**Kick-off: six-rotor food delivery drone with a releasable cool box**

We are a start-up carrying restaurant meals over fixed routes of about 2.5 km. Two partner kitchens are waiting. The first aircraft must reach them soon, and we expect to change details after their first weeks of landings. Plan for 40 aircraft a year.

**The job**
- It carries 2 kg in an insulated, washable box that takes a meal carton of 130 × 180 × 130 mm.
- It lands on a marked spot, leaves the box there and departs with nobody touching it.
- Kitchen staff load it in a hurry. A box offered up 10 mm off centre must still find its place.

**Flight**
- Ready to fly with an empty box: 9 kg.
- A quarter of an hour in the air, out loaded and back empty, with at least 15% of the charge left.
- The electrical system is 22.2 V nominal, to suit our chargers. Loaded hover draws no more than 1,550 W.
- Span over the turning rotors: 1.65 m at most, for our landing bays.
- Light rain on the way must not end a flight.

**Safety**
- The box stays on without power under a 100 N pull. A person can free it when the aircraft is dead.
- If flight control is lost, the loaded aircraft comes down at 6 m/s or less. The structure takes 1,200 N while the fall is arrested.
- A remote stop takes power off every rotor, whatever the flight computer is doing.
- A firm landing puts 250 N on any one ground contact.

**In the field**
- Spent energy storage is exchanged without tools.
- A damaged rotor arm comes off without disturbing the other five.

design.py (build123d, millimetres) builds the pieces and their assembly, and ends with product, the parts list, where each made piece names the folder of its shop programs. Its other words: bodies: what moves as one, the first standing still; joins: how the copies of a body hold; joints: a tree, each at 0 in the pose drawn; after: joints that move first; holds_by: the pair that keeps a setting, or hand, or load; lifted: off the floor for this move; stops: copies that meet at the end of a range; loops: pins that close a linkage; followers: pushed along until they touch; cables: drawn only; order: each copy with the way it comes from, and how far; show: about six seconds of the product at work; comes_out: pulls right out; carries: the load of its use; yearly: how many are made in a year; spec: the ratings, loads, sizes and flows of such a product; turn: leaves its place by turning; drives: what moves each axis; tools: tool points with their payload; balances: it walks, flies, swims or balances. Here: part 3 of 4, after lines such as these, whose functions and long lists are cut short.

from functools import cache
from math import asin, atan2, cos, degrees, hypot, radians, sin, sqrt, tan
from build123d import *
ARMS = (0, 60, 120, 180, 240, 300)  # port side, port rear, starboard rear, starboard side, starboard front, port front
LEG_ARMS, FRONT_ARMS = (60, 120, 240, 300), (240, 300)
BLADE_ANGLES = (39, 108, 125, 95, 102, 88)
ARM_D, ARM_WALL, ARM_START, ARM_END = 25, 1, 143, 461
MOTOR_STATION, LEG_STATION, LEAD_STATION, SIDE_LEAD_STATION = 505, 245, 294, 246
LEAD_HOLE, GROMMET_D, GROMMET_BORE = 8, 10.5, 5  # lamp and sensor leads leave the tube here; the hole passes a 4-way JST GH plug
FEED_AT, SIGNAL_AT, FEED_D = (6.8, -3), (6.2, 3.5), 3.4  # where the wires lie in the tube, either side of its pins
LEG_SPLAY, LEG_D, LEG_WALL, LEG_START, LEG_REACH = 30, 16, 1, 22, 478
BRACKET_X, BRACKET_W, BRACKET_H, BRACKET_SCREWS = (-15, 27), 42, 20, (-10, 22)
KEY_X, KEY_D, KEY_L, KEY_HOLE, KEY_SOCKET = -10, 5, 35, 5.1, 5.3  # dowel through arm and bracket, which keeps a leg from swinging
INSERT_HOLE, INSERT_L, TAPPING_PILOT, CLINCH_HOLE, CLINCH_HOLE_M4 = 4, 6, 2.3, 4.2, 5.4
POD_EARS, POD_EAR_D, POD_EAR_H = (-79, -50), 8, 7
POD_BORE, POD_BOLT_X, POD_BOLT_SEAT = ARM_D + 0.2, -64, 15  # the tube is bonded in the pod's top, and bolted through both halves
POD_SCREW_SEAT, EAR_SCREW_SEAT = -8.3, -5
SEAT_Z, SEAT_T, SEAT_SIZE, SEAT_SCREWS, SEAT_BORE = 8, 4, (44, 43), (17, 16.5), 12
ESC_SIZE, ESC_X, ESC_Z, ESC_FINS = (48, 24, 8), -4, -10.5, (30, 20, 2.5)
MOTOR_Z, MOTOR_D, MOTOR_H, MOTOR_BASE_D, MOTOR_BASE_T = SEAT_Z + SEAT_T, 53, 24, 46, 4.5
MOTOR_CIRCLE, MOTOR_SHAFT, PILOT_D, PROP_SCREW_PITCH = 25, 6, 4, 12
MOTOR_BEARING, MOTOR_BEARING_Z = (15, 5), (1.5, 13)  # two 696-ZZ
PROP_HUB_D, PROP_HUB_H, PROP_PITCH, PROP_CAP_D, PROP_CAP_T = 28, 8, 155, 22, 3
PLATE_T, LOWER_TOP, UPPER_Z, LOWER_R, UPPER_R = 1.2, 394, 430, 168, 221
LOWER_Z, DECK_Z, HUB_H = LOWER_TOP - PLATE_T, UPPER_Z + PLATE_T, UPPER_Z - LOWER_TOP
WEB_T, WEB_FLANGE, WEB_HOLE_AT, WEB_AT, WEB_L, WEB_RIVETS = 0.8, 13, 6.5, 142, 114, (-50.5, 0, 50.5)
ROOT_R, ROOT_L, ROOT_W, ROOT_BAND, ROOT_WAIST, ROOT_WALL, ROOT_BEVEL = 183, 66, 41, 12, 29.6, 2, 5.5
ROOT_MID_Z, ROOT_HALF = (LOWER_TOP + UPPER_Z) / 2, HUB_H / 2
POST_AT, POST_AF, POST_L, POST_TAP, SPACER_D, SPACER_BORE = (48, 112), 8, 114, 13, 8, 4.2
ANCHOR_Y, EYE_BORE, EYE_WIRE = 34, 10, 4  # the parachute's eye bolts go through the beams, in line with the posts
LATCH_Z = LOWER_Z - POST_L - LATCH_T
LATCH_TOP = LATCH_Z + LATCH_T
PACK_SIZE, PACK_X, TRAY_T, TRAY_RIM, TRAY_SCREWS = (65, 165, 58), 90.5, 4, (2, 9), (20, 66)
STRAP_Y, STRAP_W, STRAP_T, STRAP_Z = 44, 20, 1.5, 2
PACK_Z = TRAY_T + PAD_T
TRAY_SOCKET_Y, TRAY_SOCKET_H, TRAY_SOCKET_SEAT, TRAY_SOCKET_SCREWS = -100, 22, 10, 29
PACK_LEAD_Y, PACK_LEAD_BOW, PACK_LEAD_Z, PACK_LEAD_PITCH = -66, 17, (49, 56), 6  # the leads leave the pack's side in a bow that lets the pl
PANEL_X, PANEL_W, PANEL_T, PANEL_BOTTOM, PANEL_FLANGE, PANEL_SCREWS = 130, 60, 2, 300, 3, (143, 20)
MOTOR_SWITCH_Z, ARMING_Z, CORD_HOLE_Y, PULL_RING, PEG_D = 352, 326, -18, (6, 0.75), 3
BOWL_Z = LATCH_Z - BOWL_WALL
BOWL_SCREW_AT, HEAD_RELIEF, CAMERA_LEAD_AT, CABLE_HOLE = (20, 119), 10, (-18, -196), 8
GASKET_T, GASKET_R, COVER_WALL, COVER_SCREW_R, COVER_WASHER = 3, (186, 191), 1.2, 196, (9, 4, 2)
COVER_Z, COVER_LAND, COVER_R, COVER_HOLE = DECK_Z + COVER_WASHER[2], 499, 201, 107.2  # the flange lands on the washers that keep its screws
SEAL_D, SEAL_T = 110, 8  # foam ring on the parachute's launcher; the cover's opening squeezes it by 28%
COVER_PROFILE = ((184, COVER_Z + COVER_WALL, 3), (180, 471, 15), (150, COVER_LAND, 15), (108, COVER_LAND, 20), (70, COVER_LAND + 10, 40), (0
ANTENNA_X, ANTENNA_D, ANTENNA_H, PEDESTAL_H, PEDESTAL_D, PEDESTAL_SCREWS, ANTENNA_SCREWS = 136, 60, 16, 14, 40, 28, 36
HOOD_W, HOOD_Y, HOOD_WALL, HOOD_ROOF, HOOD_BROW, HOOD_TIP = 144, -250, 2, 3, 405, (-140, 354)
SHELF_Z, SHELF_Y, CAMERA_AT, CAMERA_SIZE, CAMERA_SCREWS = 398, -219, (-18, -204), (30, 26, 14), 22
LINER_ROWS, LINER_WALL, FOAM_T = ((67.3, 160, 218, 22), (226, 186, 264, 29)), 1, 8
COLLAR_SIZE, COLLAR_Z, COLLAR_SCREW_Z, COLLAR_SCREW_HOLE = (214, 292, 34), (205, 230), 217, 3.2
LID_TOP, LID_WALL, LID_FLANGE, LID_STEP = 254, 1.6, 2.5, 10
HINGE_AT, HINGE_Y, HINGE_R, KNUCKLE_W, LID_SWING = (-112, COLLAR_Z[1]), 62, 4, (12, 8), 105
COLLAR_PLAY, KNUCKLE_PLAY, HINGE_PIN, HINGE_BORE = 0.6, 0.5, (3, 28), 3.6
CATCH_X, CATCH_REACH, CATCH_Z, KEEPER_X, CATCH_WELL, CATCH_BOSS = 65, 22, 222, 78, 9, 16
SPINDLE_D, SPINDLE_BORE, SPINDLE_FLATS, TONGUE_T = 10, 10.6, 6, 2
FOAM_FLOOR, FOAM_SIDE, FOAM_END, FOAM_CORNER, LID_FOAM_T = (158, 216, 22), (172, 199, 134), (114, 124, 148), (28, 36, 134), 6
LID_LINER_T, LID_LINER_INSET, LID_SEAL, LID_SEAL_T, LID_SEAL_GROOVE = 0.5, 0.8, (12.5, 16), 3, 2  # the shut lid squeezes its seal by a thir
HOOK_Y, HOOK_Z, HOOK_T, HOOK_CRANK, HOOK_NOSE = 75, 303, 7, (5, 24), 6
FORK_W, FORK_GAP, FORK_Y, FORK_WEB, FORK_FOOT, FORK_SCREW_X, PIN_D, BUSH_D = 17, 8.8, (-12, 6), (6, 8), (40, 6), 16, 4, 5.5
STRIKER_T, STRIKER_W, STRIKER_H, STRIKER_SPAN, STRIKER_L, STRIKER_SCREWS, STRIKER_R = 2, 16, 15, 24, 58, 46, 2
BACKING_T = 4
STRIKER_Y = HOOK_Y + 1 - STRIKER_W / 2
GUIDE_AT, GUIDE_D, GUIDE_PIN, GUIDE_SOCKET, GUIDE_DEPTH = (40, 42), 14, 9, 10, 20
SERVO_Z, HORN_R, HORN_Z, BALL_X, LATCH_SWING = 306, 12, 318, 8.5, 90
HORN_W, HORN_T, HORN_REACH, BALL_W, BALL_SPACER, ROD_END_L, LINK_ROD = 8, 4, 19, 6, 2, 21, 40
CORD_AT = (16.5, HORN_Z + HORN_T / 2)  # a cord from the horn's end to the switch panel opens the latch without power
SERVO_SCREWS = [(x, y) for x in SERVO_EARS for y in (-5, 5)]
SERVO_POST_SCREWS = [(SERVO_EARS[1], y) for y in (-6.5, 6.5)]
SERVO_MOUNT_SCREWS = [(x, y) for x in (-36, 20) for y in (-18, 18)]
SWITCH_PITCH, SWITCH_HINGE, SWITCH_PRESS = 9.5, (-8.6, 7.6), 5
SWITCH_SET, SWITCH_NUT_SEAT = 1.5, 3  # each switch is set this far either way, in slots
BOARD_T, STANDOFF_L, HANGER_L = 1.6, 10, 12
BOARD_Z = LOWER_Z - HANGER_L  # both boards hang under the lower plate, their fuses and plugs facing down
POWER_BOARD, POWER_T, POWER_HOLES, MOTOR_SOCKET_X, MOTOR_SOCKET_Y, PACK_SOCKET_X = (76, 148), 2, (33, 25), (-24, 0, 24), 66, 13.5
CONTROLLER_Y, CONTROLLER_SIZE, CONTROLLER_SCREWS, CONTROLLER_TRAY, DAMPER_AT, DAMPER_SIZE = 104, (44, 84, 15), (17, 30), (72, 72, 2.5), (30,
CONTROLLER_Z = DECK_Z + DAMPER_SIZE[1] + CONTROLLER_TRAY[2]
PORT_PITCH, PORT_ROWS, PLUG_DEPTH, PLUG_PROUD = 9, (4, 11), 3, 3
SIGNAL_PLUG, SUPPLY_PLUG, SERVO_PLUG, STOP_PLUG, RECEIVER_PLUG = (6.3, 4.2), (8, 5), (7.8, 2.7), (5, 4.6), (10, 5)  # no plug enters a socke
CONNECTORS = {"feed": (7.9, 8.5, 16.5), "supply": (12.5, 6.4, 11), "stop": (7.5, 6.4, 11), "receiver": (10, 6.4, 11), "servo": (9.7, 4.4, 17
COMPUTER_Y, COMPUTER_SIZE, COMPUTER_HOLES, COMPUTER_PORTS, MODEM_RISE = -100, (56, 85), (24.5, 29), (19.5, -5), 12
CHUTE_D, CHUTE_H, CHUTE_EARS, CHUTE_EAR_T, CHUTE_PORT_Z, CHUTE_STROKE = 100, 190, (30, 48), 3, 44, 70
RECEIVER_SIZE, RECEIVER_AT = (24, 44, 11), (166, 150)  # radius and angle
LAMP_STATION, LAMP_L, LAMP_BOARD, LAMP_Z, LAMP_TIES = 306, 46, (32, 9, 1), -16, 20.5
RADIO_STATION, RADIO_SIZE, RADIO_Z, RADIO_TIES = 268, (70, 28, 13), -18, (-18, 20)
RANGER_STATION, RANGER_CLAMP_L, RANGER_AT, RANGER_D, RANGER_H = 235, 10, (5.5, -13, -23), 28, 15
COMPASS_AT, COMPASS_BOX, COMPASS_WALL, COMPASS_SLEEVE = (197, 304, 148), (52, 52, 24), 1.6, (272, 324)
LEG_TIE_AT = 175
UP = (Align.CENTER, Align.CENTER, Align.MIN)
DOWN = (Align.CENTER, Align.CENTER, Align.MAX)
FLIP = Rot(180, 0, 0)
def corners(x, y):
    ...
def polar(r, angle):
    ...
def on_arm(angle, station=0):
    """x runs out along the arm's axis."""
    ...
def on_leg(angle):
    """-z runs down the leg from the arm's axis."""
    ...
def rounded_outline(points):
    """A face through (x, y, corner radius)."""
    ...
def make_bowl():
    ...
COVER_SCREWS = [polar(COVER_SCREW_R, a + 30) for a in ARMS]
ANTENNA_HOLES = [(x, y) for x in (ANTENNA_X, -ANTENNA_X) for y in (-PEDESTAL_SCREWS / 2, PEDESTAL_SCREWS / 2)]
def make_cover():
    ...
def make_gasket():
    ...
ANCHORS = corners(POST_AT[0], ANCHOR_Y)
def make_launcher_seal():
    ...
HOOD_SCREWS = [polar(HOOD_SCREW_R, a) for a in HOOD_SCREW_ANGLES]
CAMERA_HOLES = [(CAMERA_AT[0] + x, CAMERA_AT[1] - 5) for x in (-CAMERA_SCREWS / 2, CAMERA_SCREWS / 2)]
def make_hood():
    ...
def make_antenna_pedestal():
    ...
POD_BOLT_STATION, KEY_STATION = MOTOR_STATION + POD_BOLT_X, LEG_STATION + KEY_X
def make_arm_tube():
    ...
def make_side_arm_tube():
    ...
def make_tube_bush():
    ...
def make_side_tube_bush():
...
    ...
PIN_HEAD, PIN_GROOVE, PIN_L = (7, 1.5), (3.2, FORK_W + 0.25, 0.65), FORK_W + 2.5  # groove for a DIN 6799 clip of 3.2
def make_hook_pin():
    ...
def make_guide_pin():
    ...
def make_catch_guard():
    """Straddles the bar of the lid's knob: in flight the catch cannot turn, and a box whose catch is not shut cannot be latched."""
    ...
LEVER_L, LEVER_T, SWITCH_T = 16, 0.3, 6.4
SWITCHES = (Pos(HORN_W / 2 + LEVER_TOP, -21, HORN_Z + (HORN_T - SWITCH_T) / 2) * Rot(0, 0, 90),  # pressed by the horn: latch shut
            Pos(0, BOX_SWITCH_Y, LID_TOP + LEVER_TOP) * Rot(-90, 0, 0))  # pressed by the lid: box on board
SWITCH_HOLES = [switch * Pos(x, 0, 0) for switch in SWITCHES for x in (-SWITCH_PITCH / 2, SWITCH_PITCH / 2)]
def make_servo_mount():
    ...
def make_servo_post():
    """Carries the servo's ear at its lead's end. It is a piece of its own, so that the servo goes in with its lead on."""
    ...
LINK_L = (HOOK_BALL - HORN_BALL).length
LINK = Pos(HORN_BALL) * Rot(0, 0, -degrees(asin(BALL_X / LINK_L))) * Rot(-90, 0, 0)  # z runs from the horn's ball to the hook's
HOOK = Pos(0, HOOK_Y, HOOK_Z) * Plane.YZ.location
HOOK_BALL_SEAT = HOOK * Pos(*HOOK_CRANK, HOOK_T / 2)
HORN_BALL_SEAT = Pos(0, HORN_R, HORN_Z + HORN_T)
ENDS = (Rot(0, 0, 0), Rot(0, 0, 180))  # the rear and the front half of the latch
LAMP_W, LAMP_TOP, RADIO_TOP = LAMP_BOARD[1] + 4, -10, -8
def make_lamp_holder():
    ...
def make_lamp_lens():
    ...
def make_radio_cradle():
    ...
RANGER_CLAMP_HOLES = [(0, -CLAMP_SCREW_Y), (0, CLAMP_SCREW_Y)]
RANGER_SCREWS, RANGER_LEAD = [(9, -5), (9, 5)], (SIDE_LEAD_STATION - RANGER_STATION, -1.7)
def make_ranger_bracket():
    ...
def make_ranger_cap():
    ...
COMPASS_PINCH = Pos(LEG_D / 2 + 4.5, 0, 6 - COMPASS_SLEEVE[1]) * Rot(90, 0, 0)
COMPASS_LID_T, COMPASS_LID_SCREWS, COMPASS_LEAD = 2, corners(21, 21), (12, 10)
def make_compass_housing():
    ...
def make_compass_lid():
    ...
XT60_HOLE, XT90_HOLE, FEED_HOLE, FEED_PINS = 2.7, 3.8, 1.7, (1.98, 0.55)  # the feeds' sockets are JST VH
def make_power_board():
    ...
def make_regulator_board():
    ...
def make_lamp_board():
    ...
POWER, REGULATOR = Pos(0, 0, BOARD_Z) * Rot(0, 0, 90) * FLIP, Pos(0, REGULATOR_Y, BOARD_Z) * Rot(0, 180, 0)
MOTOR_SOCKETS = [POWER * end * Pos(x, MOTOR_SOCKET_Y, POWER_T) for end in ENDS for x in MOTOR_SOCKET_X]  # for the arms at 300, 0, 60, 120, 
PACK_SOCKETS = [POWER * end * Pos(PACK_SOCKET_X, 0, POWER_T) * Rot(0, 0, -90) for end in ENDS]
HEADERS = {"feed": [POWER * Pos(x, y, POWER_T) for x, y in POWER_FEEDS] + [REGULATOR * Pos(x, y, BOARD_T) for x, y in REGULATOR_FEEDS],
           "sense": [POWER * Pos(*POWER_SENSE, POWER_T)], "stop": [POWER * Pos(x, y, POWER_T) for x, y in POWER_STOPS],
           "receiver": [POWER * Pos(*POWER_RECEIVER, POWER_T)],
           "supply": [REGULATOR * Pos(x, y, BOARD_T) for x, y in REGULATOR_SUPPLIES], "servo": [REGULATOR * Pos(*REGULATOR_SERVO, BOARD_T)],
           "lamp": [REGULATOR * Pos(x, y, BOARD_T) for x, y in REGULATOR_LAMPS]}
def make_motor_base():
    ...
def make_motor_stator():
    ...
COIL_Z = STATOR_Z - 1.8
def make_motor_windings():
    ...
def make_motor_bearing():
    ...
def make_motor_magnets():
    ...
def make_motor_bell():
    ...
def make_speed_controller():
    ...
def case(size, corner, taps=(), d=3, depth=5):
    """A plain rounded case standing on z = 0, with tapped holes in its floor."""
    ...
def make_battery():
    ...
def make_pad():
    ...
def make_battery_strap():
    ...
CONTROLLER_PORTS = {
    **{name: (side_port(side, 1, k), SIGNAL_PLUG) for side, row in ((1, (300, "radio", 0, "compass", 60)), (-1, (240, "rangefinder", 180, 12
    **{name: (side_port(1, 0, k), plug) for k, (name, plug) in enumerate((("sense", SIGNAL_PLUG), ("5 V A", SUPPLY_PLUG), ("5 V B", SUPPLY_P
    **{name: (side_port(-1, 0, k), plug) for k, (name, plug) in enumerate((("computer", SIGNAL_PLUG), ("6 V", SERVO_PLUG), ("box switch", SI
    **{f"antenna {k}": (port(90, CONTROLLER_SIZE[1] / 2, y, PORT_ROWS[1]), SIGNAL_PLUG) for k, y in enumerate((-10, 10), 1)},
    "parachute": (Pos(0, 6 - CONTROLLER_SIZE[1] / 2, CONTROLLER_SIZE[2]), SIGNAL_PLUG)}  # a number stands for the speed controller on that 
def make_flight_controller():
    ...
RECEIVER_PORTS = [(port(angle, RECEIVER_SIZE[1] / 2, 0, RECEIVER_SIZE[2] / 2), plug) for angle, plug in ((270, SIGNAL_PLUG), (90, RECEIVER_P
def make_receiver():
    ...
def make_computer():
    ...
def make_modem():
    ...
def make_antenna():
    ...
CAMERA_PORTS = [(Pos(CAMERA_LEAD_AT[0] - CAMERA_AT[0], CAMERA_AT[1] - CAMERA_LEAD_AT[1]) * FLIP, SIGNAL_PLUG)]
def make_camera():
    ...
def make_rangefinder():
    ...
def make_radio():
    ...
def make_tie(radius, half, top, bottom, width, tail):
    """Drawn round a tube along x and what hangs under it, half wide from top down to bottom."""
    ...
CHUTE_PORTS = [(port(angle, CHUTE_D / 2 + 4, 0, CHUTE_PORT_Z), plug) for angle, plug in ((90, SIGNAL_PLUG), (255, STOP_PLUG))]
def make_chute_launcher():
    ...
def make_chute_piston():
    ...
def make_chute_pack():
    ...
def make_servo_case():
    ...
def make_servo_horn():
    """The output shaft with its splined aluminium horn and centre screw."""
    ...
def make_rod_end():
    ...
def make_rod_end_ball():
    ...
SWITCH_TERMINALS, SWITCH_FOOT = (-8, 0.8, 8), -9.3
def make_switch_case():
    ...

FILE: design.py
def make_switch_lever():
    with BuildPart() as lever:
        with Locations(Pos(*SWITCH_HINGE, SWITCH_T / 2) * Rot(0, 0, SWITCH_PRESS)):
            Cylinder(0.6, 3.6)
            Box(LEVER_L, LEVER_T, 3.6, align=(Align.MIN, Align.CENTER, Align.CENTER))
    return lever.part


def make_push_button():
    with BuildPart() as button:
        Cylinder(7.5, 2, align=UP)
        Cylinder(4.5, 4.5, align=UP)
        Cylinder(6, 13, align=DOWN)  # M12 x 0.75
        with GridLocations(0, 5, 1, 2):
            Box(2.8, 0.5, 18, align=DOWN)
    return button.part


def keyed_block(size, y0, y1, inset=0):
    """An XT plug's outline, two corners cut off, from y0 to y1."""
    x, low, high, cut = size[0] / 2 - inset, inset, size[1] - inset, 2
    return extrude(Plane.XZ.offset(-y1) * rounded_outline([(-x, low, 0), (x - cut, low, 0), (x, low + cut, 0), (x, high - cut, 0), (x - cut, high, 0), (-x, high, 0)]), y1 - y0, mode=Mode.PRIVATE)


def make_motor_socket():
    with BuildPart() as socket:
        add(keyed_block(XT60, -2, 8))
        add(keyed_block(XT60, 8, 15, 0.98))
        with GridLocations(XT60[2], 0, 2, 1):
            Cylinder(XT60_HOLE / 2 - 0.15, POWER_T + 1, align=DOWN)
    return socket.part


def make_motor_plug():
    with BuildPart() as plug:
        add(keyed_block(XT60, 8, 24))
        add(keyed_block(XT60, 8, 15, 1), mode=Mode.SUBTRACT)
    return plug.part


def make_pack_socket():
    with BuildPart() as socket:
        add(keyed_block(XT90, -2.5, 24.5))
        add(keyed_block(XT90, 14.5, 24.5, 1), mode=Mode.SUBTRACT)
        with GridLocations(XT90[2], 0, 2, 1):
            Cylinder(XT90_HOLE / 2 - 0.15, POWER_T + 1, align=DOWN)
    return socket.part


def make_pack_plug():
    with BuildPart() as plug:
        add(keyed_block(XT90, 24.5, 40))
        add(keyed_block(XT90, 14.5, 24.5, 0.98))
    return plug.part


TRAY_FLANGE_T, TRAY_PLUG = 2.5, Pos(0, XT90[1] / 2, -10.5) * Rot(90, 0, 0)


def make_tray_socket():
    """Stands upright on its flange."""
    with BuildPart() as socket:
        with BuildSketch():
            SlotOverall(TRAY_SOCKET_SCREWS + 8, XT90[1] + 2)
            with GridLocations(TRAY_SOCKET_SCREWS, 0, 2, 1):
                Circle(1.6, mode=Mode.SUBTRACT)
        extrude(amount=TRAY_FLANGE_T)
        with Locations(TRAY_PLUG):
            add(keyed_block(XT90, 24.5 - TRAY_SOCKET_H, 24.5))
            add(keyed_block(XT90, 14.5, 24.5, 1), mode=Mode.SUBTRACT)
    return socket.part


def make_header(kind):
    """A board socket with its plug pushed home and latched."""
    length, width, height = CONNECTORS[kind]
    with BuildPart() as header:
        Box(length, width, 0.65 * height, align=UP)
        Box(length - 1.4, width - 1.4, height, align=UP)
    return header.part


@cache
def make_plug(size):
    with BuildPart() as plug:
        with Locations((0, 0, PLUG_PROUD)):
            Box(size[0] + 0.04, size[1] + 0.04, PLUG_DEPTH + PLUG_PROUD, align=DOWN)
    return plug.part


# ---------------------------------------------------------------- standard parts

def screw(d, length, head, key):
    """head: the head's profile, from its rim on z = 0 to the axis."""
    with BuildPart() as part:
        revolve(Plane.XZ * rounded_outline([(0, -length, 0), (0.38 * d, -length, 0), (d / 2, 0.12 * d - length, 0), (d / 2, 0, 0), *head]), Axis.Z)
        if key:
            with BuildSketch(Plane.XY.offset(head[-1][1])):
                RegularPolygon(key / 2, 6, major_radius=False)
            extrude(amount=-0.55 * head[-1][1], mode=Mode.SUBTRACT)
    return part.part


@cache
def make_cap_screw(d, length):
    r, key = {2: (1.9, 1.5), 2.5: (2.25, 2), 3: (2.75, 2.5), 4: (3.5, 3)}[d]
    return screw(d, length, [(r, 0, 0), (r, 0.9 * d, 0), (r - 0.09 * d, d, 0), (0, d, 0)], key)


@cache
def make_button_screw(d, length):
    r, k, key = {2.5: (2.35, 1.4, 1.5), 3: (2.85, 1.65, 2), 4: (3.8, 2.2, 2.5)}[d]
    return screw(d, length, [(r, 0, 0), (r, 0.4 * k, 0.3 * k), (0.45 * r, k, 0), (0, k, 0)], key)


@cache
def make_tapping_screw(d, length):
    r, k = 0.95 * d, 0.83 * d
    with BuildPart() as part:
        revolve(Plane.XZ * rounded_outline([(0, -length, 0), (0.1 * d, -length, 0), (d / 2, 0.8 * d - length, 0), (d / 2, 0, 0), (r, 0, 0), (r, k, 0.4 * k), (0, k, 0)]), Axis.Z)
        with Locations(Pos(0, 0, k), Pos(0, 0, k) * Rot(0, 0, 90)):
            Box(d, 0.2 * d, k / 2, align=DOWN, mode=Mode.SUBTRACT)
    return part.part


def make_thumb_screw():
    return screw(4, 8, [(4, 0, 0), (4, 6, 0), (8, 6, 0.4), (8, 9.5, 0.4), (0, 9.5, 0)], 0)


def make_shoulder_screw():
    with BuildPart() as part:
        Cylinder(1.5, 12, align=DOWN)  # M3
        Cylinder(1.99, 6, align=DOWN)
        Cylinder(3.5, 3, align=UP)
        with BuildSketch(Plane.XY.offset(3)):
            RegularPolygon(1, 6, major_radius=False)
        extrude(amount=-1.8, mode=Mode.SUBTRACT)
    return part.part


@cache
def make_nut(d, across, height, collar=0):
    with BuildPart() as nut:
        with BuildSketch():
            RegularPolygon(across / 2, 6, major_radius=False)
        extrude(amount=height)
        if collar:
            Cylinder(0.45 * across, height + collar, align=UP)
        Hole(d / 2)
    return nut.part


def make_sheet_nut(thread, d, height, hole, shank):
    with BuildPart() as nut:
        Cylinder(d / 2, height, align=UP)
        Cylinder(hole / 2, shank, align=DOWN)
        Hole(thread / 2)
    return nut.part


def make_stud(d, length):
    with BuildPart() as stud:
        Cylinder(d / 2, length, align=DOWN)
        chamfer(stud.edges().filter_by(GeomType.CIRCLE), 0.12 * d)
    return stud.part


def make_dowel():
    with BuildPart() as dowel:
        Cylinder(KEY_D / 2, KEY_L, align=UP)
        chamfer(dowel.edges().filter_by(GeomType.CIRCLE), 0.5)
    return dowel.part


def make_rivet():
    """As set, through a plate and a flange."""
    grip = PLATE_T + WEB_T
    with BuildPart() as rivet:
        revolve(Plane.XZ * rounded_outline([(0, 0.4, 0), (1, 0.4, 0), (1, 1.3, 0), (3.35, 0.45, 0), (3.35, 0, 0), (1.6, 0, 0), (1.6, -grip, 0), (2.3, -grip - 1.3, 0),
                                            (1.7, -grip - 3.2, 0), (1.5, -grip - 4.5, 0), (0, -grip - 4.5, 0)]), Axis.Z)
    return rivet.part


EYE_COLLAR, EYE_SHANK = (9, 2), 45
EYE_Z = EYE_COLLAR[1] + EYE_BORE / 2 + EYE_WIRE - 1


def make_eye_bolt():
    with BuildPart() as bolt:
        add(screw(4, EYE_SHANK, [(EYE_COLLAR[0] / 2, 0, 0), (EYE_COLLAR[0] / 2, EYE_COLLAR[1], 0), (0, EYE_COLLAR[1], 0)], 0))
        with Locations((0, 0, EYE_Z)):
            Torus((EYE_BORE + EYE_WIRE) / 2, EYE_WIRE / 2, rotation=(0, -90, 0))
    return bolt.part


def make_insert():
    with BuildPart() as insert:
        Cylinder(INSERT_HOLE / 2, INSERT_L, align=DOWN)
        Hole(1.5)
    return insert.part


def make_bush():
    with BuildPart() as bush:
        Cylinder(4.75, 0.75, align=UP)
        Cylinder(BUSH_D / 2, 3.25, align=DOWN)
        Hole(PIN_D / 2 + 0.02)
    return bush.part


def make_clip():
    with BuildPart() as clip:
        with BuildSketch():
            Circle(3.5)
            Circle(PIN_GROOVE[0] / 2, mode=Mode.SUBTRACT)
            Polygon((0, 1.35), (1, 1.35), (4, 2), (4, -2), (1, -1.35), (0, -1.35), align=None, mode=Mode.SUBTRACT)
        extrude(amount=0.6)
    return clip.part


def make_grommet():
    """As it sits in the wall of an arm tube, about the tube's axis."""
    with BuildPart() as wall:
        Cylinder(ARM_D / 2, 20, rotation=(0, 90, 0))
        Cylinder(ARM_D / 2 - ARM_WALL, 20, rotation=(0, 90, 0), mode=Mode.SUBTRACT)
        Cylinder(LEAD_HOLE / 2, ARM_D, align=DOWN, mode=Mode.SUBTRACT)
    with BuildPart() as grommet:
        Cylinder(ARM_D / 2 + 1, 20, rotation=(0, 90, 0))
        Cylinder(ARM_D / 2 - ARM_WALL - 1, 20, rotation=(0, 90, 0), mode=Mode.SUBTRACT)
        Cylinder(GROMMET_D / 2, ARM_D, align=DOWN, mode=Mode.INTERSECT)
        add(wall.part, mode=Mode.SUBTRACT)
        Cylinder(GROMMET_BORE / 2, ARM_D, align=DOWN, mode=Mode.SUBTRACT)
    return grommet.part


def make_compass_grommet():
    with BuildPart() as grommet:
        with Locations((0, 0, 0.9), (0, 0, -COMPASS_WALL - 0.9)):
            Cylinder(6, 1.8)
        fillet(grommet.edges(), 0.7)
        Cylinder(LEAD_HOLE / 2, COMPASS_WALL, align=DOWN)
        Hole(GROMMET_BORE / 2)
    return grommet.part


DAMPER_TAP = 4.2


def make_damper():
    d, height = DAMPER_SIZE
    with BuildPart() as damper:
        Cylinder(d / 2, height, align=UP)
        with Locations(Pos(0, 0, height), FLIP):
            Cylinder(1.5, DAMPER_TAP, align=DOWN, mode=Mode.SUBTRACT)
    return damper.part


# ---------------------------------------------------------------- places

def at(points, z, turn=Rot(0, 0, 0)):
    return [Pos(x, y, z) * turn for x, y in points]


def within(frames, places):
    return [frame * place for frame in frames for place in places]


def copies(shape, places):
    return [place * shape for place in places]


PODS = [on_arm(a, MOTOR_STATION) for a in ARMS]
MOTORS = [pod * Pos(0, 0, MOTOR_Z) for pod in PODS]
ROTORS = [motor * Rot(0, 0, blade - a) for motor, a, blade in zip(MOTORS, ARMS, BLADE_ANGLES)]
PROPELLERS = [rotor * Pos(0, 0, MOTOR_H) for rotor in ROTORS]
ROOTS = [Rot(0, 0, a) * Pos(ROOT_R, 0, ROOT_MID_Z) for a in ARMS]
BRACKETS = [on_arm(a, LEG_STATION) for a in LEG_ARMS]
SIDE_ARMS = [a for a in ARMS if a not in LEG_ARMS]
LEGS = [on_leg(a) for a in LEG_ARMS]
LAMPS = [on_arm(a, LAMP_STATION) for a in FRONT_ARMS]
LAMP_FACE = Pos(0, 0, LAMP_Z) * FLIP
RADIO, RANGER = on_arm(ARMS[0], RADIO_STATION), on_arm(ARMS[3], RANGER_STATION)
COMPASS = Pos(COMPASS_AT)
PEDESTALS = at([(ANTENNA_X, 0), (-ANTENNA_X, 0)], COVER_LAND)
TRAYS = within(ENDS, [Pos(PACK_X, 0, DECK_Z)])
TRAY_SOCKETS = within(TRAYS, [Pos(0, TRAY_SOCKET_Y, TRAY_SOCKET_SEAT)])
BUTTONS = [Pos(PANEL_X, 0, z) * Rot(0, 90, 0) for z in (ARMING_Z, MOTOR_SWITCH_Z)]
CONTROLLER, CHUTE_PLACE, CAMERA = Pos(0, CONTROLLER_Y, CONTROLLER_Z), Pos(0, 0, DECK_Z), Pos(*CAMERA_AT, SHELF_Z) * FLIP
RECEIVER = Rot(0, 0, RECEIVER_AT[1]) * Pos(RECEIVER_AT[0], 0, DECK_Z)
SOCKETED = (("Flight controller-1", CONTROLLER, CONTROLLER_PORTS.values()), ("Parachute launcher-1", CHUTE_PLACE, CHUTE_PORTS),
            ("Backup receiver-1", RECEIVER, RECEIVER_PORTS), ("Landing camera-1", CAMERA, CAMERA_PORTS))
PLUGS = {size: [(host, place * mouth) for host, place, ports in SOCKETED for mouth, plug in ports if plug == size] for size in (SIGNAL_PLUG, SUPPLY_PLUG, SERVO_PLUG, STOP_PLUG, RECEIVER_PLUG)}
COMPUTER_Z = DECK_Z + STANDOFF_L
MODEM_Z = COMPUTER_Z + BOARD_T + MODEM_RISE
PIVOTS = within(ENDS, [HOOK * Pos(0, 0, FORK_W / 2) * FLIP])  # z runs along the hook's pin, from its head
BALL_SEATS = within(ENDS, [HORN_BALL_SEAT]) + within(ENDS, [HOOK_BALL_SEAT])
LID_UNDER = LID_TOP - LID_WALL - 2.4
CATCH = Pos(CATCH_X, 0, CATCH_Z)
HINGE_PINS = [Pos(HINGE_AT[0], y - HINGE_PIN[1] / 2, HINGE_AT[1]) * Rot(-90, 0, 0) for y in (-HINGE_Y, HINGE_Y)]

if __name__ == "__main__":
    insert, nut3, lock3, lock4 = make_insert(), make_nut(3, 5.5, 1.5), make_nut(3, 5.5, 2.4, 1.6), make_nut(4, 7, 3.2, 1.8)
    clinch3, clinch4 = make_sheet_nut(3, 6.3, 1.5, CLINCH_HOLE, 0.9), make_sheet_nut(4, 7.9, 2, CLINCH_HOLE_M4, 0.9)
    foot, lamp_board, lens = make_foot(), make_lamp_board(), make_lamp_lens()
    assembly = Compound(children=[
        Pos(0, 0, LOWER_Z) * make_lower_plate(),  # Lower plate-1
        Pos(0, 0, UPPER_Z) * make_upper_plate(),  # Upper plate-1
        *copies(make_hub_web(), [Rot(0, 0, a + 30) * Pos(WEB_AT, 0, ROOT_MID_Z) for a in ARMS]),  # Hub web

        *copies(make_hub_beam(), within(ENDS, [Pos(POST_AT[0] - WEB_HOLE_AT, 0, ROOT_MID_Z)])),  # Hub beam
        *copies(make_rivet(), at(RIVETS, LOWER_Z, FLIP) + at(RIVETS, DECK_Z)),  # Hub rivet
        *copies(make_root_saddle(), ROOTS),  # Root saddle
        *copies(make_root_cap(), within(ROOTS, [Rot(0, 180, 0)])),  # Root cap
        *copies(make_button_screw(3, 6), at(INNER_SCREWS, LOWER_Z, FLIP)),  # Saddle screw
        *copies(make_button_screw(3, 6), at(CAP_SCREWS, DECK_Z)),  # Root cap screw
        *copies(make_cap_screw(3, 30), at(INNER_SCREWS, DECK_Z)),  # Inner root screw
        *copies(make_cap_screw(3, 25), at(OUTER_SCREWS, DECK_Z)),  # Outer root screw
        *copies(make_cross_sleeve(), at(CROSS_BOLTS, LOWER_TOP)),  # Cross sleeve
        *copies(make_cap_screw(3, 45), at(CROSS_BOLTS, LOWER_TOP + CROSS_SLEEVE_L)),  # Cross bolt
        *copies(clinch3, at(CROSS_BOLTS, LOWER_Z, FLIP)),  # Cross bolt nut
        *copies(make_post(), at(POSTS, LATCH_TOP)),  # Post
        *copies(make_plate_spacer(), at(POSTS + ANCHORS, LOWER_TOP + WEB_T)),  # Plate spacer
        *copies(make_cap_screw(4, 50), at(POSTS, DECK_Z)),  # Hub bolt
        *copies(make_eye_bolt(), at(ANCHORS, DECK_Z)),  # Eye bolt
        *copies(lock4, at(ANCHORS, LOWER_Z, FLIP)),  # Eye bolt nut
        *copies(make_battery_tray(), TRAYS),  # Battery tray
        *copies(make_button_screw(3, 6), at(TRAY_HOLES, DECK_Z + TRAY_T / 2)),  # Tray screw
        *copies(make_tray_socket(), TRAY_SOCKETS),  # Tray socket
        *copies(make_tapping_screw(2.9, 9.5), within(TRAYS, at(TRAY_SOCKET_HOLES, TRAY_SOCKET_SEAT + TRAY_FLANGE_T))),  # Tray socket screw
        *copies(make_pad(), at(TRAY_HOLES, DECK_Z + TRAY_T)),  # Tray pad
        *copies(make_battery(), within(TRAYS, [Pos(0, 0, PACK_Z)])),  # Battery
        *copies(make_battery_strap(), within(TRAYS, at([(0, -STRAP_Y), (0, STRAP_Y)], STRAP_Z))),  # Battery strap
        Pos() * make_switch_panel(),  # Switch panel-1
        *copies(clinch3, at(PANEL_HOLES, LOWER_TOP)),  # Panel nut
        *copies(make_button_screw(3, 8), at(PANEL_HOLES, LOWER_Z - PANEL_FLANGE, FLIP)),  # Panel screw
        BUTTONS[0] * make_push_button(),  # Arming button-1
        BUTTONS[1] * make_push_button(),  # Motor switch-1
        *copies(make_nut(12, 14, 2.5), within(BUTTONS, [Pos(0, 0, -PANEL_T) * FLIP])),  # Button nut
        RING_AT * Pos(0, 0, -sum(PULL_RING)) * Rot(0, 90, 0) * Torus(*PULL_RING),  # Pull ring-1

        *copies(make_arm_tube(), [on_arm(a) for a in LEG_ARMS]),  # Arm tube
        *copies(make_side_arm_tube(), [on_arm(a) for a in SIDE_ARMS]),  # Side arm tube
        *copies(make_tube_bush(), [on_arm(a, ARM_START) for a in LEG_ARMS]),  # Tube bush
        *copies(make_side_tube_bush(), [on_arm(a, ARM_START) for a in SIDE_ARMS]),  # Side tube bush
        *copies(make_end_bush(), [on_arm(a, ARM_END) for a in ARMS]),  # End bush
        *copies(make_grommet(), [on_arm(a, LEAD_STATION if a in LEG_ARMS else SIDE_LEAD_STATION) for a in ARMS]),  # Grommet
        *copies(make_pod_top(), PODS),  # Pod top
        *copies(make_pod_cover(), PODS),  # Pod cover
        *copies(insert, within(PODS, at(POD_EAR_HOLES, POD_EAR_H))),  # Pod insert
        *copies(make_cap_screw(3, 12), within(PODS, at(POD_EAR_HOLES, EAR_SCREW_SEAT, FLIP))),  # Pod clamp screw
        *copies(make_cap_screw(3, 20), within(PODS, at(corners(*SEAT_SCREWS), POD_SCREW_SEAT, FLIP))),  # Pod screw
        *copies(make_button_screw(3, 35), within(PODS, [Pos(POD_BOLT_X, 0, POD_BOLT_SEAT)])),  # Pod bolt
        *copies(lock3, within(PODS, [Pos(POD_BOLT_X, 0, -POD_BOLT_SEAT) * FLIP])),  # Pod nut
        *copies(make_speed_controller(), within(PODS, [Pos(ESC_X, 0, ESC_Z)])),  # Speed controller
        *copies(make_motor_seat(), within(PODS, [Pos(0, 0, SEAT_Z)])),  # Motor seat
        *copies(make_button_screw(3, 8), within(PODS, at(MOTOR_SCREWS, SEAT_Z, FLIP))),  # Motor screw
        *copies(make_motor_base(), MOTORS),  # Motor base
        *copies(make_motor_stator(), MOTORS),  # Motor stator
        *copies(make_motor_windings(), MOTORS),  # Motor windings
        *copies(make_motor_bearing(), within(MOTORS, [Pos(0, 0, z) for z in MOTOR_BEARING_Z])),  # Motor bearing
        *copies(make_motor_bell(), ROTORS),  # Motor bell
        *copies(make_motor_magnets(), ROTORS),  # Motor magnets
        *copies(make_propeller(1), PROPELLERS[::2]),  # Anticlockwise propeller
        *copies(make_propeller(-1), PROPELLERS[1::2]),  # Clockwise propeller
        *copies(make_propeller_cap(), within(PROPELLERS, [Pos(0, 0, PROP_HUB_H)])),  # Propeller cap
        *copies(make_cap_screw(3, 16), within(PROPELLERS, at([(-PROP_SCREW_PITCH / 2, 0), (PROP_SCREW_PITCH / 2, 0)], PROP_HUB_H + PROP_CAP_T))),  # Propeller screw

        *copies(make_leg_bracket(), BRACKETS),  # Leg bracket
        *copies(make_bracket_cap(), BRACKETS),  # Bracket cap
        *copies(make_dowel(), within(BRACKETS, [Pos(KEY_X, 0, -KEY_L / 2)])),  # Bracket dowel
        *copies(lock3, within(BRACKETS, at(BRACKET_HOLES, -NUT_SEAT, FLIP)) + within([RANGER], at(RANGER_CLAMP_HOLES, -NUT_SEAT, FLIP))),  # Bracket nut
        *copies(make_cap_screw(3, 20), within(BRACKETS, at(BRACKET_HOLES, CAP_SCREW_SEAT)) + within([RANGER], at(RANGER_CLAMP_HOLES, CAP_SCREW_SEAT))),  # Bracket screw
        *copies(make_leg_tube(), LEGS),  # Leg tube
        *copies(make_button_screw(3, 25), within(LEGS, [LEG_BOLT * Pos(0, 0, LEG_FLAT)])),  # Leg bolt
        *copies(lock3, within(LEGS, [LEG_BOLT * FLIP * Pos(0, 0, LEG_FLAT)])),  # Leg nut
        *copies(foot, within(LEGS[:2], [Pos(0, 0, -LEG_REACH)])),  # Rear foot
        *copies(foot, within(LEGS[2:], [Pos(0, 0, -LEG_REACH)])),  # Front foot

        *copies(make_lamp_holder(), LAMPS),  # Lamp holder
        LAMPS[0] * LAMP_FACE * lamp_board,  # Green lamp board-1
        LAMPS[1] * LAMP_FACE * lamp_board,  # Red lamp board-1
        LAMPS[0] * LAMP_FACE * lens,  # Green lens-1
        LAMPS[1] * LAMP_FACE * lens,  # Red lens-1
        *copies(make_tie(ARM_D / 2, LAMP_W / 2, LAMP_Z, LAMP_Z, 2.5, 3), within(LAMPS, [Pos(x, 0, 0) for x in (-LAMP_TIES, LAMP_TIES)])),  # Lamp tie
        RADIO * make_radio_cradle(),  # Radio cradle-1
        RADIO * Pos(0, 0, RADIO_Z) * make_radio(),  # Telemetry radio-1
        *copies(make_tie(ARM_D / 2, RADIO_SIZE[1] / 2, RADIO_TOP, RADIO_Z - RADIO_SIZE[2], 3.6, 24), [RADIO * Pos(x, 0, 0) for x in RADIO_TIES]),  # Radio tie
        RANGER * make_ranger_bracket(),  # Rangefinder bracket-1
        RANGER * make_ranger_cap(),  # Rangefinder cap-1
        RANGER * Pos(RANGER_AT) * FLIP * make_rangefinder(),  # Rangefinder-1
        *copies(make_button_screw(3, 8), within([RANGER * Pos(*RANGER_AT[:2], 0)], at(RANGER_SCREWS, -BRACKET_H))),  # Rangefinder screw
        COMPASS * make_compass_housing(),  # Compass housing-1
        COMPASS * Pos(*COMPASS_LEAD, COMPASS_BOX[2]) * make_compass_grommet(),  # Compass grommet-1
        COMPASS * make_compass_lid(),  # Compass lid-1
        COMPASS * Pos(0, 0, COMPASS_LID_T) * case((32, 32, 9), 3),  # Compass-1
        *copies(make_tapping_screw(2.2, 9.5), within([COMPASS], at(COMPASS_LID_SCREWS, 0, FLIP))),  # Compass lid screw
        LEGS[0] * COMPASS_PINCH * Pos(0, 0, 4) * make_cap_screw(3, 14),  # Pinch screw-1
        LEGS[0] * COMPASS_PINCH * FLIP * Pos(0, 0, 4) * lock3,  # Pinch nut-1
        LEGS[0] * Pos(0, 0, -LEG_TIE_AT) * Rot(0, -90, 0) * make_tie(LEG_D / 2, 2, -LEG_D / 2 - 3.2, -LEG_D / 2 - 3.2, 2.5, 3),  # Leg tie-1

        Pos() * make_bowl(),  # Bowl-1
        *copies(make_button_screw(3, 6), at(corners(*BOWL_SCREW_AT), BOWL_Z, FLIP)),  # Bowl screw
        Pos() * make_hood(),  # Hood-1
        *copies(make_button_screw(3, 8), at(HOOD_SCREWS, DECK_Z + HOOD_ROOF)),  # Hood screw
        *copies(clinch3, at(corners(*BOWL_SCREW_AT), LATCH_TOP)),  # Clinch nut
        *copies(clinch3, at(HOOD_SCREWS + TRAY_HOLES, UPPER_Z, FLIP)),  # Deck nut
        *copies(clinch4, at(COVER_SCREWS, UPPER_Z, FLIP)),  # Cover nut
        CAMERA * make_camera(),  # Landing camera-1
        *copies(make_button_screw(3, 8), at(CAMERA_HOLES, SHELF_Z + 2.5)),  # Camera screw
        Pos(0, 0, DECK_Z) * make_gasket(),  # Cover gasket-1
        Pos(0, 0, COVER_PROFILE[-1][1] - (COVER_WALL + SEAL_T) / 2) * make_launcher_seal(),  # Launcher seal-1
        Pos() * make_cover(),  # Cover-1
        *copies(make_thumb_screw(), at(COVER_SCREWS, COVER_Z + COVER_WALL)),  # Thumb screw
        *copies(make_sleeve(*COVER_WASHER), at(COVER_SCREWS, DECK_Z)),  # Retaining washer
        *copies(make_antenna_pedestal(), PEDESTALS),  # Antenna pedestal
        *copies(insert, at(ANTENNA_HOLES, COVER_LAND, FLIP)),  # Pedestal insert
        *copies(make_button_screw(3, 8), at(ANTENNA_HOLES, COVER_LAND - COVER_WALL, FLIP)),  # Pedestal screw
        *copies(make_antenna(), within(PEDESTALS, [Pos(0, 0, PEDESTAL_H)])),  # Satellite antenna
        *copies(make_button_screw(3, 10), within(PEDESTALS, at([(ANTENNA_SCREWS / 2, 0), (-ANTENNA_SCREWS / 2, 0)], PEDESTAL_H - 5, FLIP))),  # Antenna screw

        POWER * make_power_board(),  # Power board-1
        REGULATOR * make_regulator_board(),  # Regulator board-1
        *copies(make_sleeve(6, 3, HANGER_L), at(POWER_POSTS + REGULATOR_POSTS, BOARD_Z)),  # Board standoff
        *copies(make_button_screw(3, 6), at(POWER_POSTS + REGULATOR_POSTS, LOWER_TOP) + at(POWER_POSTS, BOARD_Z - POWER_T, FLIP) + at(REGULATOR_POSTS, BOARD_Z - BOARD_T, FLIP)),  # Board screw
        *copies(make_motor_socket(), MOTOR_SOCKETS),  # Motor socket
        *copies(make_motor_plug(), MOTOR_SOCKETS),  # Motor plug
        *copies(make_pack_socket(), PACK_SOCKETS),  # Battery socket
        *copies(make_pack_plug(), PACK_SOCKETS + within(TRAY_SOCKETS, [TRAY_PLUG])),  # Battery plug
        *copies(make_header("feed"), HEADERS["feed"]),  # Feed connector
        *copies(make_header("sense"), HEADERS["sense"]),  # Sense connector
        *copies(make_header("stop"), HEADERS["stop"]),  # Stop connector
        *copies(make_header("receiver"), HEADERS["receiver"]),  # Receiver connector
        *copies(make_header("supply"), HEADERS["supply"]),  # Lead connector
        *copies(make_header("servo"), HEADERS["servo"]),  # Servo connector
        *copies(make_header("lamp"), HEADERS["lamp"]),  # Lamp connector
        *copies(make_plug(SIGNAL_PLUG), [mouth for _, mouth in PLUGS[SIGNAL_PLUG]]),  # Signal plug
        *copies(make_plug(SUPPLY_PLUG), [mouth for _, mouth in PLUGS[SUPPLY_PLUG]]),  # Supply plug
        *copies(make_plug(SERVO_PLUG), [mouth for _, mouth in PLUGS[SERVO_PLUG]]),  # Servo plug
        *copies(make_plug(STOP_PLUG), [mouth for _, mouth in PLUGS[STOP_PLUG]]),  # Stop plug
        *copies(make_plug(RECEIVER_PLUG), [mouth for _, mouth in PLUGS[RECEIVER_PLUG]]),  # Receiver plug
        Pos(0, CONTROLLER_Y, DECK_Z + DAMPER_SIZE[1]) * make_controller_tray(),  # Controller tray-1
        CONTROLLER * make_flight_controller(),  # Flight controller-1
        *copies(make_button_screw(3, 6), at(shift(corners(*CONTROLLER_SCREWS), CONTROLLER_Y), DECK_Z + DAMPER_SIZE[1], FLIP)),  # Controller screw
        *copies(make_damper(), at(DAMPERS, DECK_Z)),  # Damper
        *copies(make_button_screw(3, 5), at(DAMPERS, UPPER_Z, FLIP)),  # Damper foot screw
        *copies(make_button_screw(3, 6), at(DAMPERS, CONTROLLER_Z)),  # Damper screw
        Pos(0, COMPUTER_Y, COMPUTER_Z) * make_computer(),  # Computer-1
        Pos(0, COMPUTER_Y, MODEM_Z) * make_modem(),  # Modem-1
        *copies(make_sleeve(5, 2.5, STANDOFF_L), at(COMPUTER_POSTS, DECK_Z)),  # Computer standoff
        *copies(make_sleeve(5, 2.7, MODEM_RISE), at(COMPUTER_POSTS, COMPUTER_Z + BOARD_T)),  # Modem spacer
        *copies(make_button_screw(2.5, 5), at(COMPUTER_POSTS, UPPER_Z, FLIP)),  # Standoff screw
        *copies(make_cap_screw(2.5, 20), at(COMPUTER_POSTS, MODEM_Z + BOARD_T)),  # Modem screw
        RECEIVER * make_receiver(),  # Backup receiver-1
        CHUTE_PLACE * make_chute_launcher(),  # Parachute launcher-1
        CHUTE_PLACE * make_chute_piston(),  # Parachute piston-1
        CHUTE_PLACE * make_chute_pack(),  # Parachute pack-1
        *copies(make_button_screw(4, 8), at(corners(*CHUTE_EARS), DECK_Z + CHUTE_EAR_T)),  # Parachute screw
        *copies(clinch4, at(corners(*CHUTE_EARS), UPPER_Z, FLIP)),  # Parachute nut

        Pos(0, 0, LATCH_Z) * make_latch_plate(),  # Latch plate-1
        *copies(make_button_screw(4, 10), at(POSTS, LATCH_Z, FLIP)),  # Latch plate screw
        *copies(make_hook_fork(), within(ENDS, [Pos(0, HOOK_Y, LATCH_TOP)])),  # Hook fork
        *copies(make_button_screw(3, 8), at(FORK_HOLES + SERVO_MOUNT_SCREWS + SERVO_POST_SCREWS, LATCH_Z, FLIP)),  # Latch screw
        *copies(make_hook(), within(ENDS, [HOOK])),  # Hook
        *copies(make_bush(), within(ENDS, [HOOK * side * Pos(0, 0, HOOK_T / 2) for side in (Pos(), FLIP)])),  # Hook bush
        *copies(make_hook_pin(), PIVOTS),  # Hook pin
        *copies(make_clip(), within(PIVOTS, [Pos(0, 0, PIN_GROOVE[1] + 0.02) * Rot(0, 0, 90)])),  # Pin clip
        *copies(make_guide_pin(), at(corners(*GUIDE_AT), LATCH_Z, FLIP)),  # Guide pin
        *copies(make_button_screw(3, 10), at(corners(*GUIDE_AT), LATCH_TOP)),  # Guide screw
        Pos() * make_catch_guard(),  # Catch guard-1
        *copies(insert, at(GUARD_HOLES, LATCH_Z)),  # Guard insert
        *copies(make_button_screw(3, 8), at(GUARD_HOLES, LATCH_TOP)),  # Guard screw
        Pos() * make_servo_mount(),  # Servo mount-1
        *copies(insert, at(SERVO_MOUNT_SCREWS, LATCH_TOP, FLIP) + at(SERVO_SCREWS[:2], SERVO_Z)),  # Mount insert
        Pos() * make_servo_post(),  # Servo post-1
        *copies(insert, at(SERVO_POST_SCREWS, LATCH_TOP, FLIP) + at(SERVO_SCREWS[2:], SERVO_Z)),  # Post insert
        Pos(0, 0, SERVO_Z) * make_servo_case(),  # Servo case-1
        Pos(0, 0, HORN_Z) * make_servo_horn(),  # Servo horn-1
        *copies(make_sleeve(7, 3.2, 0.5), at(SERVO_SCREWS, SERVO_Z + 2.5)),  # Servo washer
        *copies(make_button_screw(3, 8), at(SERVO_SCREWS, SERVO_Z + 3)),  # Servo screw
        *copies(make_sleeve(5, 3.2, BALL_SPACER), BALL_SEATS),  # Ball spacer
        *copies(make_rod_end_ball(), within(BALL_SEATS, [Pos(0, 0, BALL_SPACER + BALL_W / 2)])),  # Rod end ball
        *copies(make_cap_screw(3, 12), within(BALL_SEATS[:2], [Pos(0, 0, BALL_SPACER + BALL_W)])),  # Horn ball screw
        *copies(make_cap_screw(3, 14), within(BALL_SEATS[2:], [Pos(0, 0, BALL_SPACER + BALL_W)])),  # Hook ball screw
        *copies(make_rod_end(), within(ENDS, [LINK]) + within(ENDS, [LINK * Pos(0, 0, LINK_L) * FLIP * Rot(0, 0, 90)])),  # Rod end
        *copies(make_stud(3, LINK_ROD), within(ENDS, [LINK * Pos(0, 0, (LINK_L + LINK_ROD) / 2)])),  # Link rod
        *copies(nut3, within(ENDS, [LINK * Pos(0, 0, ROD_END_L), LINK * Pos(0, 0, LINK_L - ROD_END_L) * FLIP])),  # Link nut
        *copies(make_switch_case(), SWITCHES),  # Switch case
        *copies(make_switch_lever(), SWITCHES),  # Switch lever
        *copies(make_cap_screw(2, 12), within(SWITCH_HOLES, [Pos(0, 0, SWITCH_T)])),  # Switch screw
        *copies(make_nut(2, 4, 1.6), within(SWITCH_HOLES, [Pos(0, 0, -SWITCH_NUT_SEAT) * FLIP * Rot(0, 0, 90)])),  # Switch nut

        Pos() * make_box_shell(),  # Box shell-1
        Pos() * make_box_liner(),  # Box liner-1
        Pos(0, 0, LINER_ROWS[0][0] - FOAM_T) * make_floor_foam(),  # Floor foam-1
        *copies(make_wall_foam(FOAM_SIDE), [on_liner_wall(x, 0) for x in (1, -1)]),  # Side foam
        *copies(make_wall_foam(FOAM_END), [on_liner_wall(0, y) for y in (-1, 1)]),  # End foam
        *copies(make_wall_foam(FOAM_CORNER), [on_liner_wall(x, y) for x, y in corners(1, 1)]),  # Corner foam
        Pos() * make_box_collar(),  # Box collar-1
        *copies(make_tapping_screw(2.9, 13), corner_screws()),  # Collar screw
        Pos() * make_box_lid(),  # Box lid-1
        Pos(0, 0, LID_FOAM_Z) * make_lid_foam(),  # Lid foam-1
        Pos(0, 0, COLLAR_Z[1]) * make_lid_liner(),  # Lid liner-1
        Pos(0, 0, COLLAR_Z[1] - LID_SEAL_GROOVE) * make_lid_seal(),  # Lid seal-1
        *copies(make_sleeve(HINGE_PIN[0], 1.8, HINGE_PIN[1]), HINGE_PINS),  # Hinge pin
        *copies(make_striker(), at([(0, STRIKER_Y), (0, -STRIKER_Y)], LID_TOP)),  # Striker
        *copies(make_backing_plate(), at([(0, STRIKER_Y), (0, -STRIKER_Y)], LID_UNDER - BACKING_T)),  # Backing plate
        *copies(make_button_screw(4, 10), at(STRIKER_HOLES, LID_TOP + STRIKER_T)),  # Striker screw
        Pos() * make_box_handle(),  # Box handle-1
        *copies(insert, HANDLE_PIVOTS),  # Handle insert
        *copies(make_shoulder_screw(), within(HANDLE_PIVOTS, [Pos(0, 0, 6)])),  # Handle screw
        CATCH * make_catch_knob(),  # Catch knob-1
        CATCH * Pos(0, 0, KNOB_Z - CATCH_GAP / 2) * Torus(sum(CATCH_RING) / 2, CATCH_RING[1] / 2),  # Catch ring-1
        CATCH * Pos(0, 0, -TONGUE_T) * make_catch_tongue(),  # Catch tongue-1
        CATCH * Pos(0, 0, -TONGUE_T) * FLIP * make_sleeve(9, 3.2, 0.8),  # Catch washer-1
        CATCH * Pos(0, 0, -TONGUE_T - 0.8) * FLIP * make_tapping_screw(2.9, 13),  # Catch screw-1
    ])


# ---------------------------------------------------------------- cables

def spot(frame, x=0, y=0, z=0):
    return tuple(round(v, 3) for v in (frame * Pos(x, y, z)).position)


def heading(frame, x, y, z):
    return tuple(round(v, 5) for v in (frame * Pos(x, y, z)).position - frame.position)


def cable(d, finish, *corners_of_way):
    """A cable on the frame, along straight runs joined by bends of 3.2 diameters' radius."""
    points = [Vector(p) for p in corners_of_way]
    runs = [(b - a).normalized() for a, b in zip(points, points[1:])]
    through = [(points[0], runs[0])]
    for corner, before, after in zip(points[1:], runs, runs[1:]):
        if (reach := 3.2 * d * tan(radians(before.get_angle(after)) / 2)) > 0.3:
            through += [(corner - before * reach, before), (corner + after * reach, after)]
    through.append((points[-1], runs[-1]))
    return {"d": d, "finish": finish, "through": [["frame", [round(v, 2) for v in p], [round(v, 4) for v in w]] for p, w in through]}


RED, BLACK, SIGNAL, YELLOW = "red rubber", "black rubber", "white plastic", "yellow rubber"
ESC_IN, ENTRY, LOOM_Z = MOTOR_STATION + ESC_X - ESC_SIZE[0] / 2, 130, UPPER_Z - 9
HEADER_ENDS = {kind: [spot(header, z=CONNECTORS[kind][2]) for header in headers] for kind, headers in HEADERS.items()}


def raised(point, z):
    return (*point[:2], z)


def from_plug(mouth, reach=7):
    return [spot(mouth, z=PLUG_PROUD), spot(mouth, z=PLUG_PROUD + reach)]

def from_controller(name, reach=7):
    return from_plug(CONTROLLER * CONTROLLER_PORTS[name][0], reach)


def dropped(way, z):
    """The way, and on straight up or down to a lane at z."""
    return [*way, raised(way[-1], z)]


def to_header(kind, k, z):
    """From a lane at z up into a connector under one of the boards."""
    return [raised(HEADER_ENDS[kind][k], z), HEADER_ENDS[kind][k]]


def pair(finish, way, *ends):
    """Two cores side by side, which part for the two terminals; ends: the last points of each."""
    apart, first = Vector(0.65, 0.65, 0.65), (Vector(way[1]) - Vector(way[0])).normalized()
    return [cable(1.2, finish, Vector(way[0]) + (apart - first * apart.dot(first)) * side, *[Vector(point) + apart * side for point in way[1:]], *end) for side, end in zip((-1, 1), ends)]


def in_arm(angle, y, z):
    """Into the tube's mouth, and along it past its pins."""
    return [spot(on_arm(angle), station, y, z) for station in (ENTRY, KEY_STATION - 8 if angle in SIDE_ARMS else KEY_STATION + 12)]


def to_speed_controller(angle, y, z, end_y):
    return [spot(on_arm(angle), *p) for p in ((LAMP_STATION + 10, end_y[0], z), (ARM_END - 50, y, z), (ARM_END + 3, y, z), (ESC_IN, end_y[1], -5.5))]


def motor_feed(socket, angle, side):
    """One of the two 14 AWG wires from the power board's plug, up through the lower plate and along the arm to its speed controller."""
    y, z = side * FEED_AT[0], FEED_AT[1]
    rise = 37 + 4 * (1 - side * sin(radians(2 * angle)) / sin(radians(120))) * (angle in LEG_ARMS)
    way = dropped([spot(socket, side * XT60[2] / 2, reach, XT60[1] / 2) for reach in (24, rise)], LOWER_TOP + 9)
    return cable(FEED_D, RED if side > 0 else BLACK, *way, *in_arm(angle, y, z), *to_speed_controller(angle, y, z, (y, y)))


def to_arm(name, angle, y, drop, *way):
    """From the flight controller's upper row, down through the deck behind a battery, and between the plates into an arm; the way is given for the port side."""
    side = 1 if polar(1, angle)[0] > 0 else -1
    start = from_controller(name, 10)
    return [*start, *[(side * u, v, z) for u, v, z in (raised(drop, start[0][2]), raised(drop, LOOM_Z), *way)], *in_arm(angle, side * y * SIGNAL_AT[0], SIGNAL_AT[1])]


def throttle_lead(angle, y, *way):
    across = (1 if polar(1, angle)[0] > 0 else -1) * y * SIGNAL_AT[0]
    return cable(2, SIGNAL, *to_arm(angle, angle, y, *way), *to_speed_controller(angle, *SIGNAL_AT, (across, 0)))


def out_of_arm(angle, *onward, y=0):
    """Down between the feeds and through the lead hole; onward points are measured from that hole."""
    hole = on_arm(angle, LEAD_STATION if angle in LEG_ARMS else SIDE_LEAD_STATION)
    return [spot(hole, *p) for p in ((0, y, SIGNAL_AT[1]), *onward)]


def pack_leads(k, side):
    """Of 10 AWG: from the pack to its plug, and from the tray's socket down through both plates to the power board's plug."""
    x, finish = side * XT90[2] / 2, RED if side > 0 else BLACK
    out, top = (z + PACK_LEAD_PITCH * (side > 0) for z in PACK_LEAD_Z)
    flank, bow, lane = -PACK_SIZE[0] / 2, -PACK_SIZE[0] / 2 - PACK_LEAD_BOW, BOARD_Z - POWER_T - XT90[1] / 2
    way = [(flank, PACK_LEAD_Y, out), (bow, PACK_LEAD_Y, out), (bow, TRAY_SOCKET_Y, top), (x, TRAY_SOCKET_Y, top)]
    plug = TRAY_SOCKETS[k] * TRAY_PLUG
    onward = [(PACK_X + x, TRAY_SOCKET_Y, lane), (69 + side * 3, side * 4.5 - 75, lane), (x, side * 4.5 - 75, lane), (x, -PACK_SOCKET_X - 40, lane)]
    return [cable(5, finish, *[spot(TRAYS[k], *p) for p in way], spot(plug, x, 40, XT90[1] / 2)),
            cable(5, finish, spot(plug, x, 24.5 - TRAY_SOCKET_H, XT90[1] / 2), *[spot(ENDS[k], *p) for p in onward])]


def to_computer_side(k):
    y, z = COMPUTER_Y + COMPUTER_PORTS[k], COMPUTER_Z + BOARD_T + 1.6
    return [(-COMPUTER_SIZE[0] / 2 - 7, y, z), (-COMPUTER_SIZE[0] / 2, y, z)]


def to_button(k):
    return [[spot(BUTTONS[k], 0, y, z) for z in (-26, -18)] for y in (-2.5, 2.5)]


def to_switch(k, reach):
    return [[spot(SWITCHES[k], x, y, SWITCH_T / 2) for y in (SWITCH_FOOT - reach, SWITCH_FOOT)] for x in SWITCH_TERMINALS[:2]]


COMPASS_IN = spot(COMPASS, *COMPASS_LEAD, COMPASS_LID_T + 9)
RELEASE_CORD = cable(1.2, "orange fabric", (HORN_W / 2, *CORD_AT), (HORN_W / 2 + 8, *CORD_AT), (PANEL_X - 10, CORD_HOLE_Y, CORD_AT[1]), raised(spot(RING_AT), CORD_AT[1]), spot(RING_AT))
RELEASE_CORD["through"][0][0] = "horn"

# Supply rails
#   22.2 V: two 6S 10 Ah packs in parallel, XT90 and 10 AWG each, into the power board; 71 A in hover, 180 A at most.
#           Its shunts and sense amplifier report current and voltage to the flight controller.
#           Six XT60 sockets, each behind its own MOSFET and 40 A fuse, 14 AWG to each arm's 40 A speed controller, three phase leads to its motor (30 A at most).
#           Two feeds to the regulator board, each with its own fuse and lead: A for flight control alone, B for the rest.
#   5 V A:  from feed A, 3 A: the flight controller's first supply, and from its fused ports radio, rangefinder, compass, antennas and switches.
#   5 V B:  from feed B, 3 A: its second supply, to which it changes over by itself; computer, modem, camera and both lamps.
#   6 V:    from feed B, behind a 1.5 A fuse of its own, 3 A: the flight controller's servo rail, and from it the latch servo (2.6 A stalled).
# Stop loop: the six MOSFETs conduct only while 5 mA flow through three contacts in series: the motor switch on the panel, the receiver's relay
#   (the remote stop) and the launcher's relay, which opens before it fires. Each of them, or a broken lead, takes the battery off all six arms,
#   whatever the flight controller does. The switch is set while the remote stop is open, so no hand is near a live rotor.
#   A 5 V converter on the power board, behind a fuse of its own, feeds the receiver and this loop over one lead of three cores: 5 V, ground and the loop's return.
#   The lead's plug bridges the receiver's supply to its relay, so the loop opens if that supply is lost. The receiver's signal lead carries no supply.
# Signals: each speed controller and the servo have a lead from one of the flight controller's outputs; both latch switches, the arming button
#   and every sensor a lead to one of its inputs. A box that is pushed home presses the box switch, and the latch shuts by itself.
# Every lead has a latching plug at the flight controller or at a board, small enough for each hole on its way.
CABLES = [
    *[lead for k in range(2) for side in (1, -1) for lead in pack_leads(k, side)],
    *[motor_feed(socket, (300 + a) % 360, side) for socket, a in zip(MOTOR_SOCKETS, ARMS) for side in (1, -1)],
    *[cable(FEED_D, BLACK, spot(pod, 18.3, y, ESC_Z + ESC_SIZE[2]), spot(pod, 18.3, y, MOTOR_Z + COIL_Z - 0.4)) for pod in PODS for y in (-3.5, 0, 3.5)],
    throttle_lead(60, 1, (60, 110)), throttle_lead(120, -1, (63, 103)),
    *[throttle_lead(a, 1, (69, 98), (118, 40, LOOM_Z)) for a in (0, 180)],
    *[throttle_lead(a, 1, (59, 89), (59, -60, LOOM_Z), (62, -94, LOOM_Z - 3)) for a in FRONT_ARMS],
    cable(3, BLACK, *to_arm("radio", 0, -1, (65, 92), (108, 0, LOOM_Z - 4)), *out_of_arm(0, (0, 0, RADIO_Z))),
    cable(3, BLACK, *to_arm("rangefinder", 180, -1, (65, 92), (108, 0, LOOM_Z - 4)), *out_of_arm(180, (0, RANGER_LEAD[1], RANGER_AT[2]))),
    cable(3, BLACK, *to_arm("compass", 60, -1, (63, 103)), *out_of_arm(60, (0, 0, -21)), spot(LEGS[0], 12.8, 5.5, -44), spot(LEGS[0], 11.6, 5.5, -68),
          *[spot(LEGS[0], LEG_D / 2 + 1.6, 0, -z) for z in (95, 195)], spot(LEGS[0], 9, -9, -218), spot(LEGS[0], 0, -15, -245), raised(COMPASS_IN, COMPASS_AT[2] + 42), COMPASS_IN),
    *[cable(2, BLACK, *to_header("lamp", k, z)[::-1], *dropped([(side * 60, -88, z)], 411), *in_arm(a, -side * SIGNAL_AT[0], SIGNAL_AT[1]), *out_of_arm(a, (0, 0, LAMP_Z)))
      for k, (a, side, z) in enumerate(zip(FRONT_ARMS, (-1, 1), (360, 341)))],
    *[cable(2.2, RED, *to_header("feed", k, z)[::-1], *to_header("feed", k + 2, z)) for k, z in enumerate((351, 347))],
    cable(2, SIGNAL, *dropped(from_controller("sense"), 362), *to_header("sense", 0, 362)),
    *[cable(2, RED, *dropped(from_controller(rail), z), *to_header(kind, k, z)) for rail, kind, k, z in (("5 V A", "supply", 0, 358), ("5 V B", "supply", 1, 354.5), ("6 V", "servo", 0, 354))],
    cable(2, RED, *dropped(to_computer_side(0)[::-1], 359), *to_header("supply", 2, 359)),
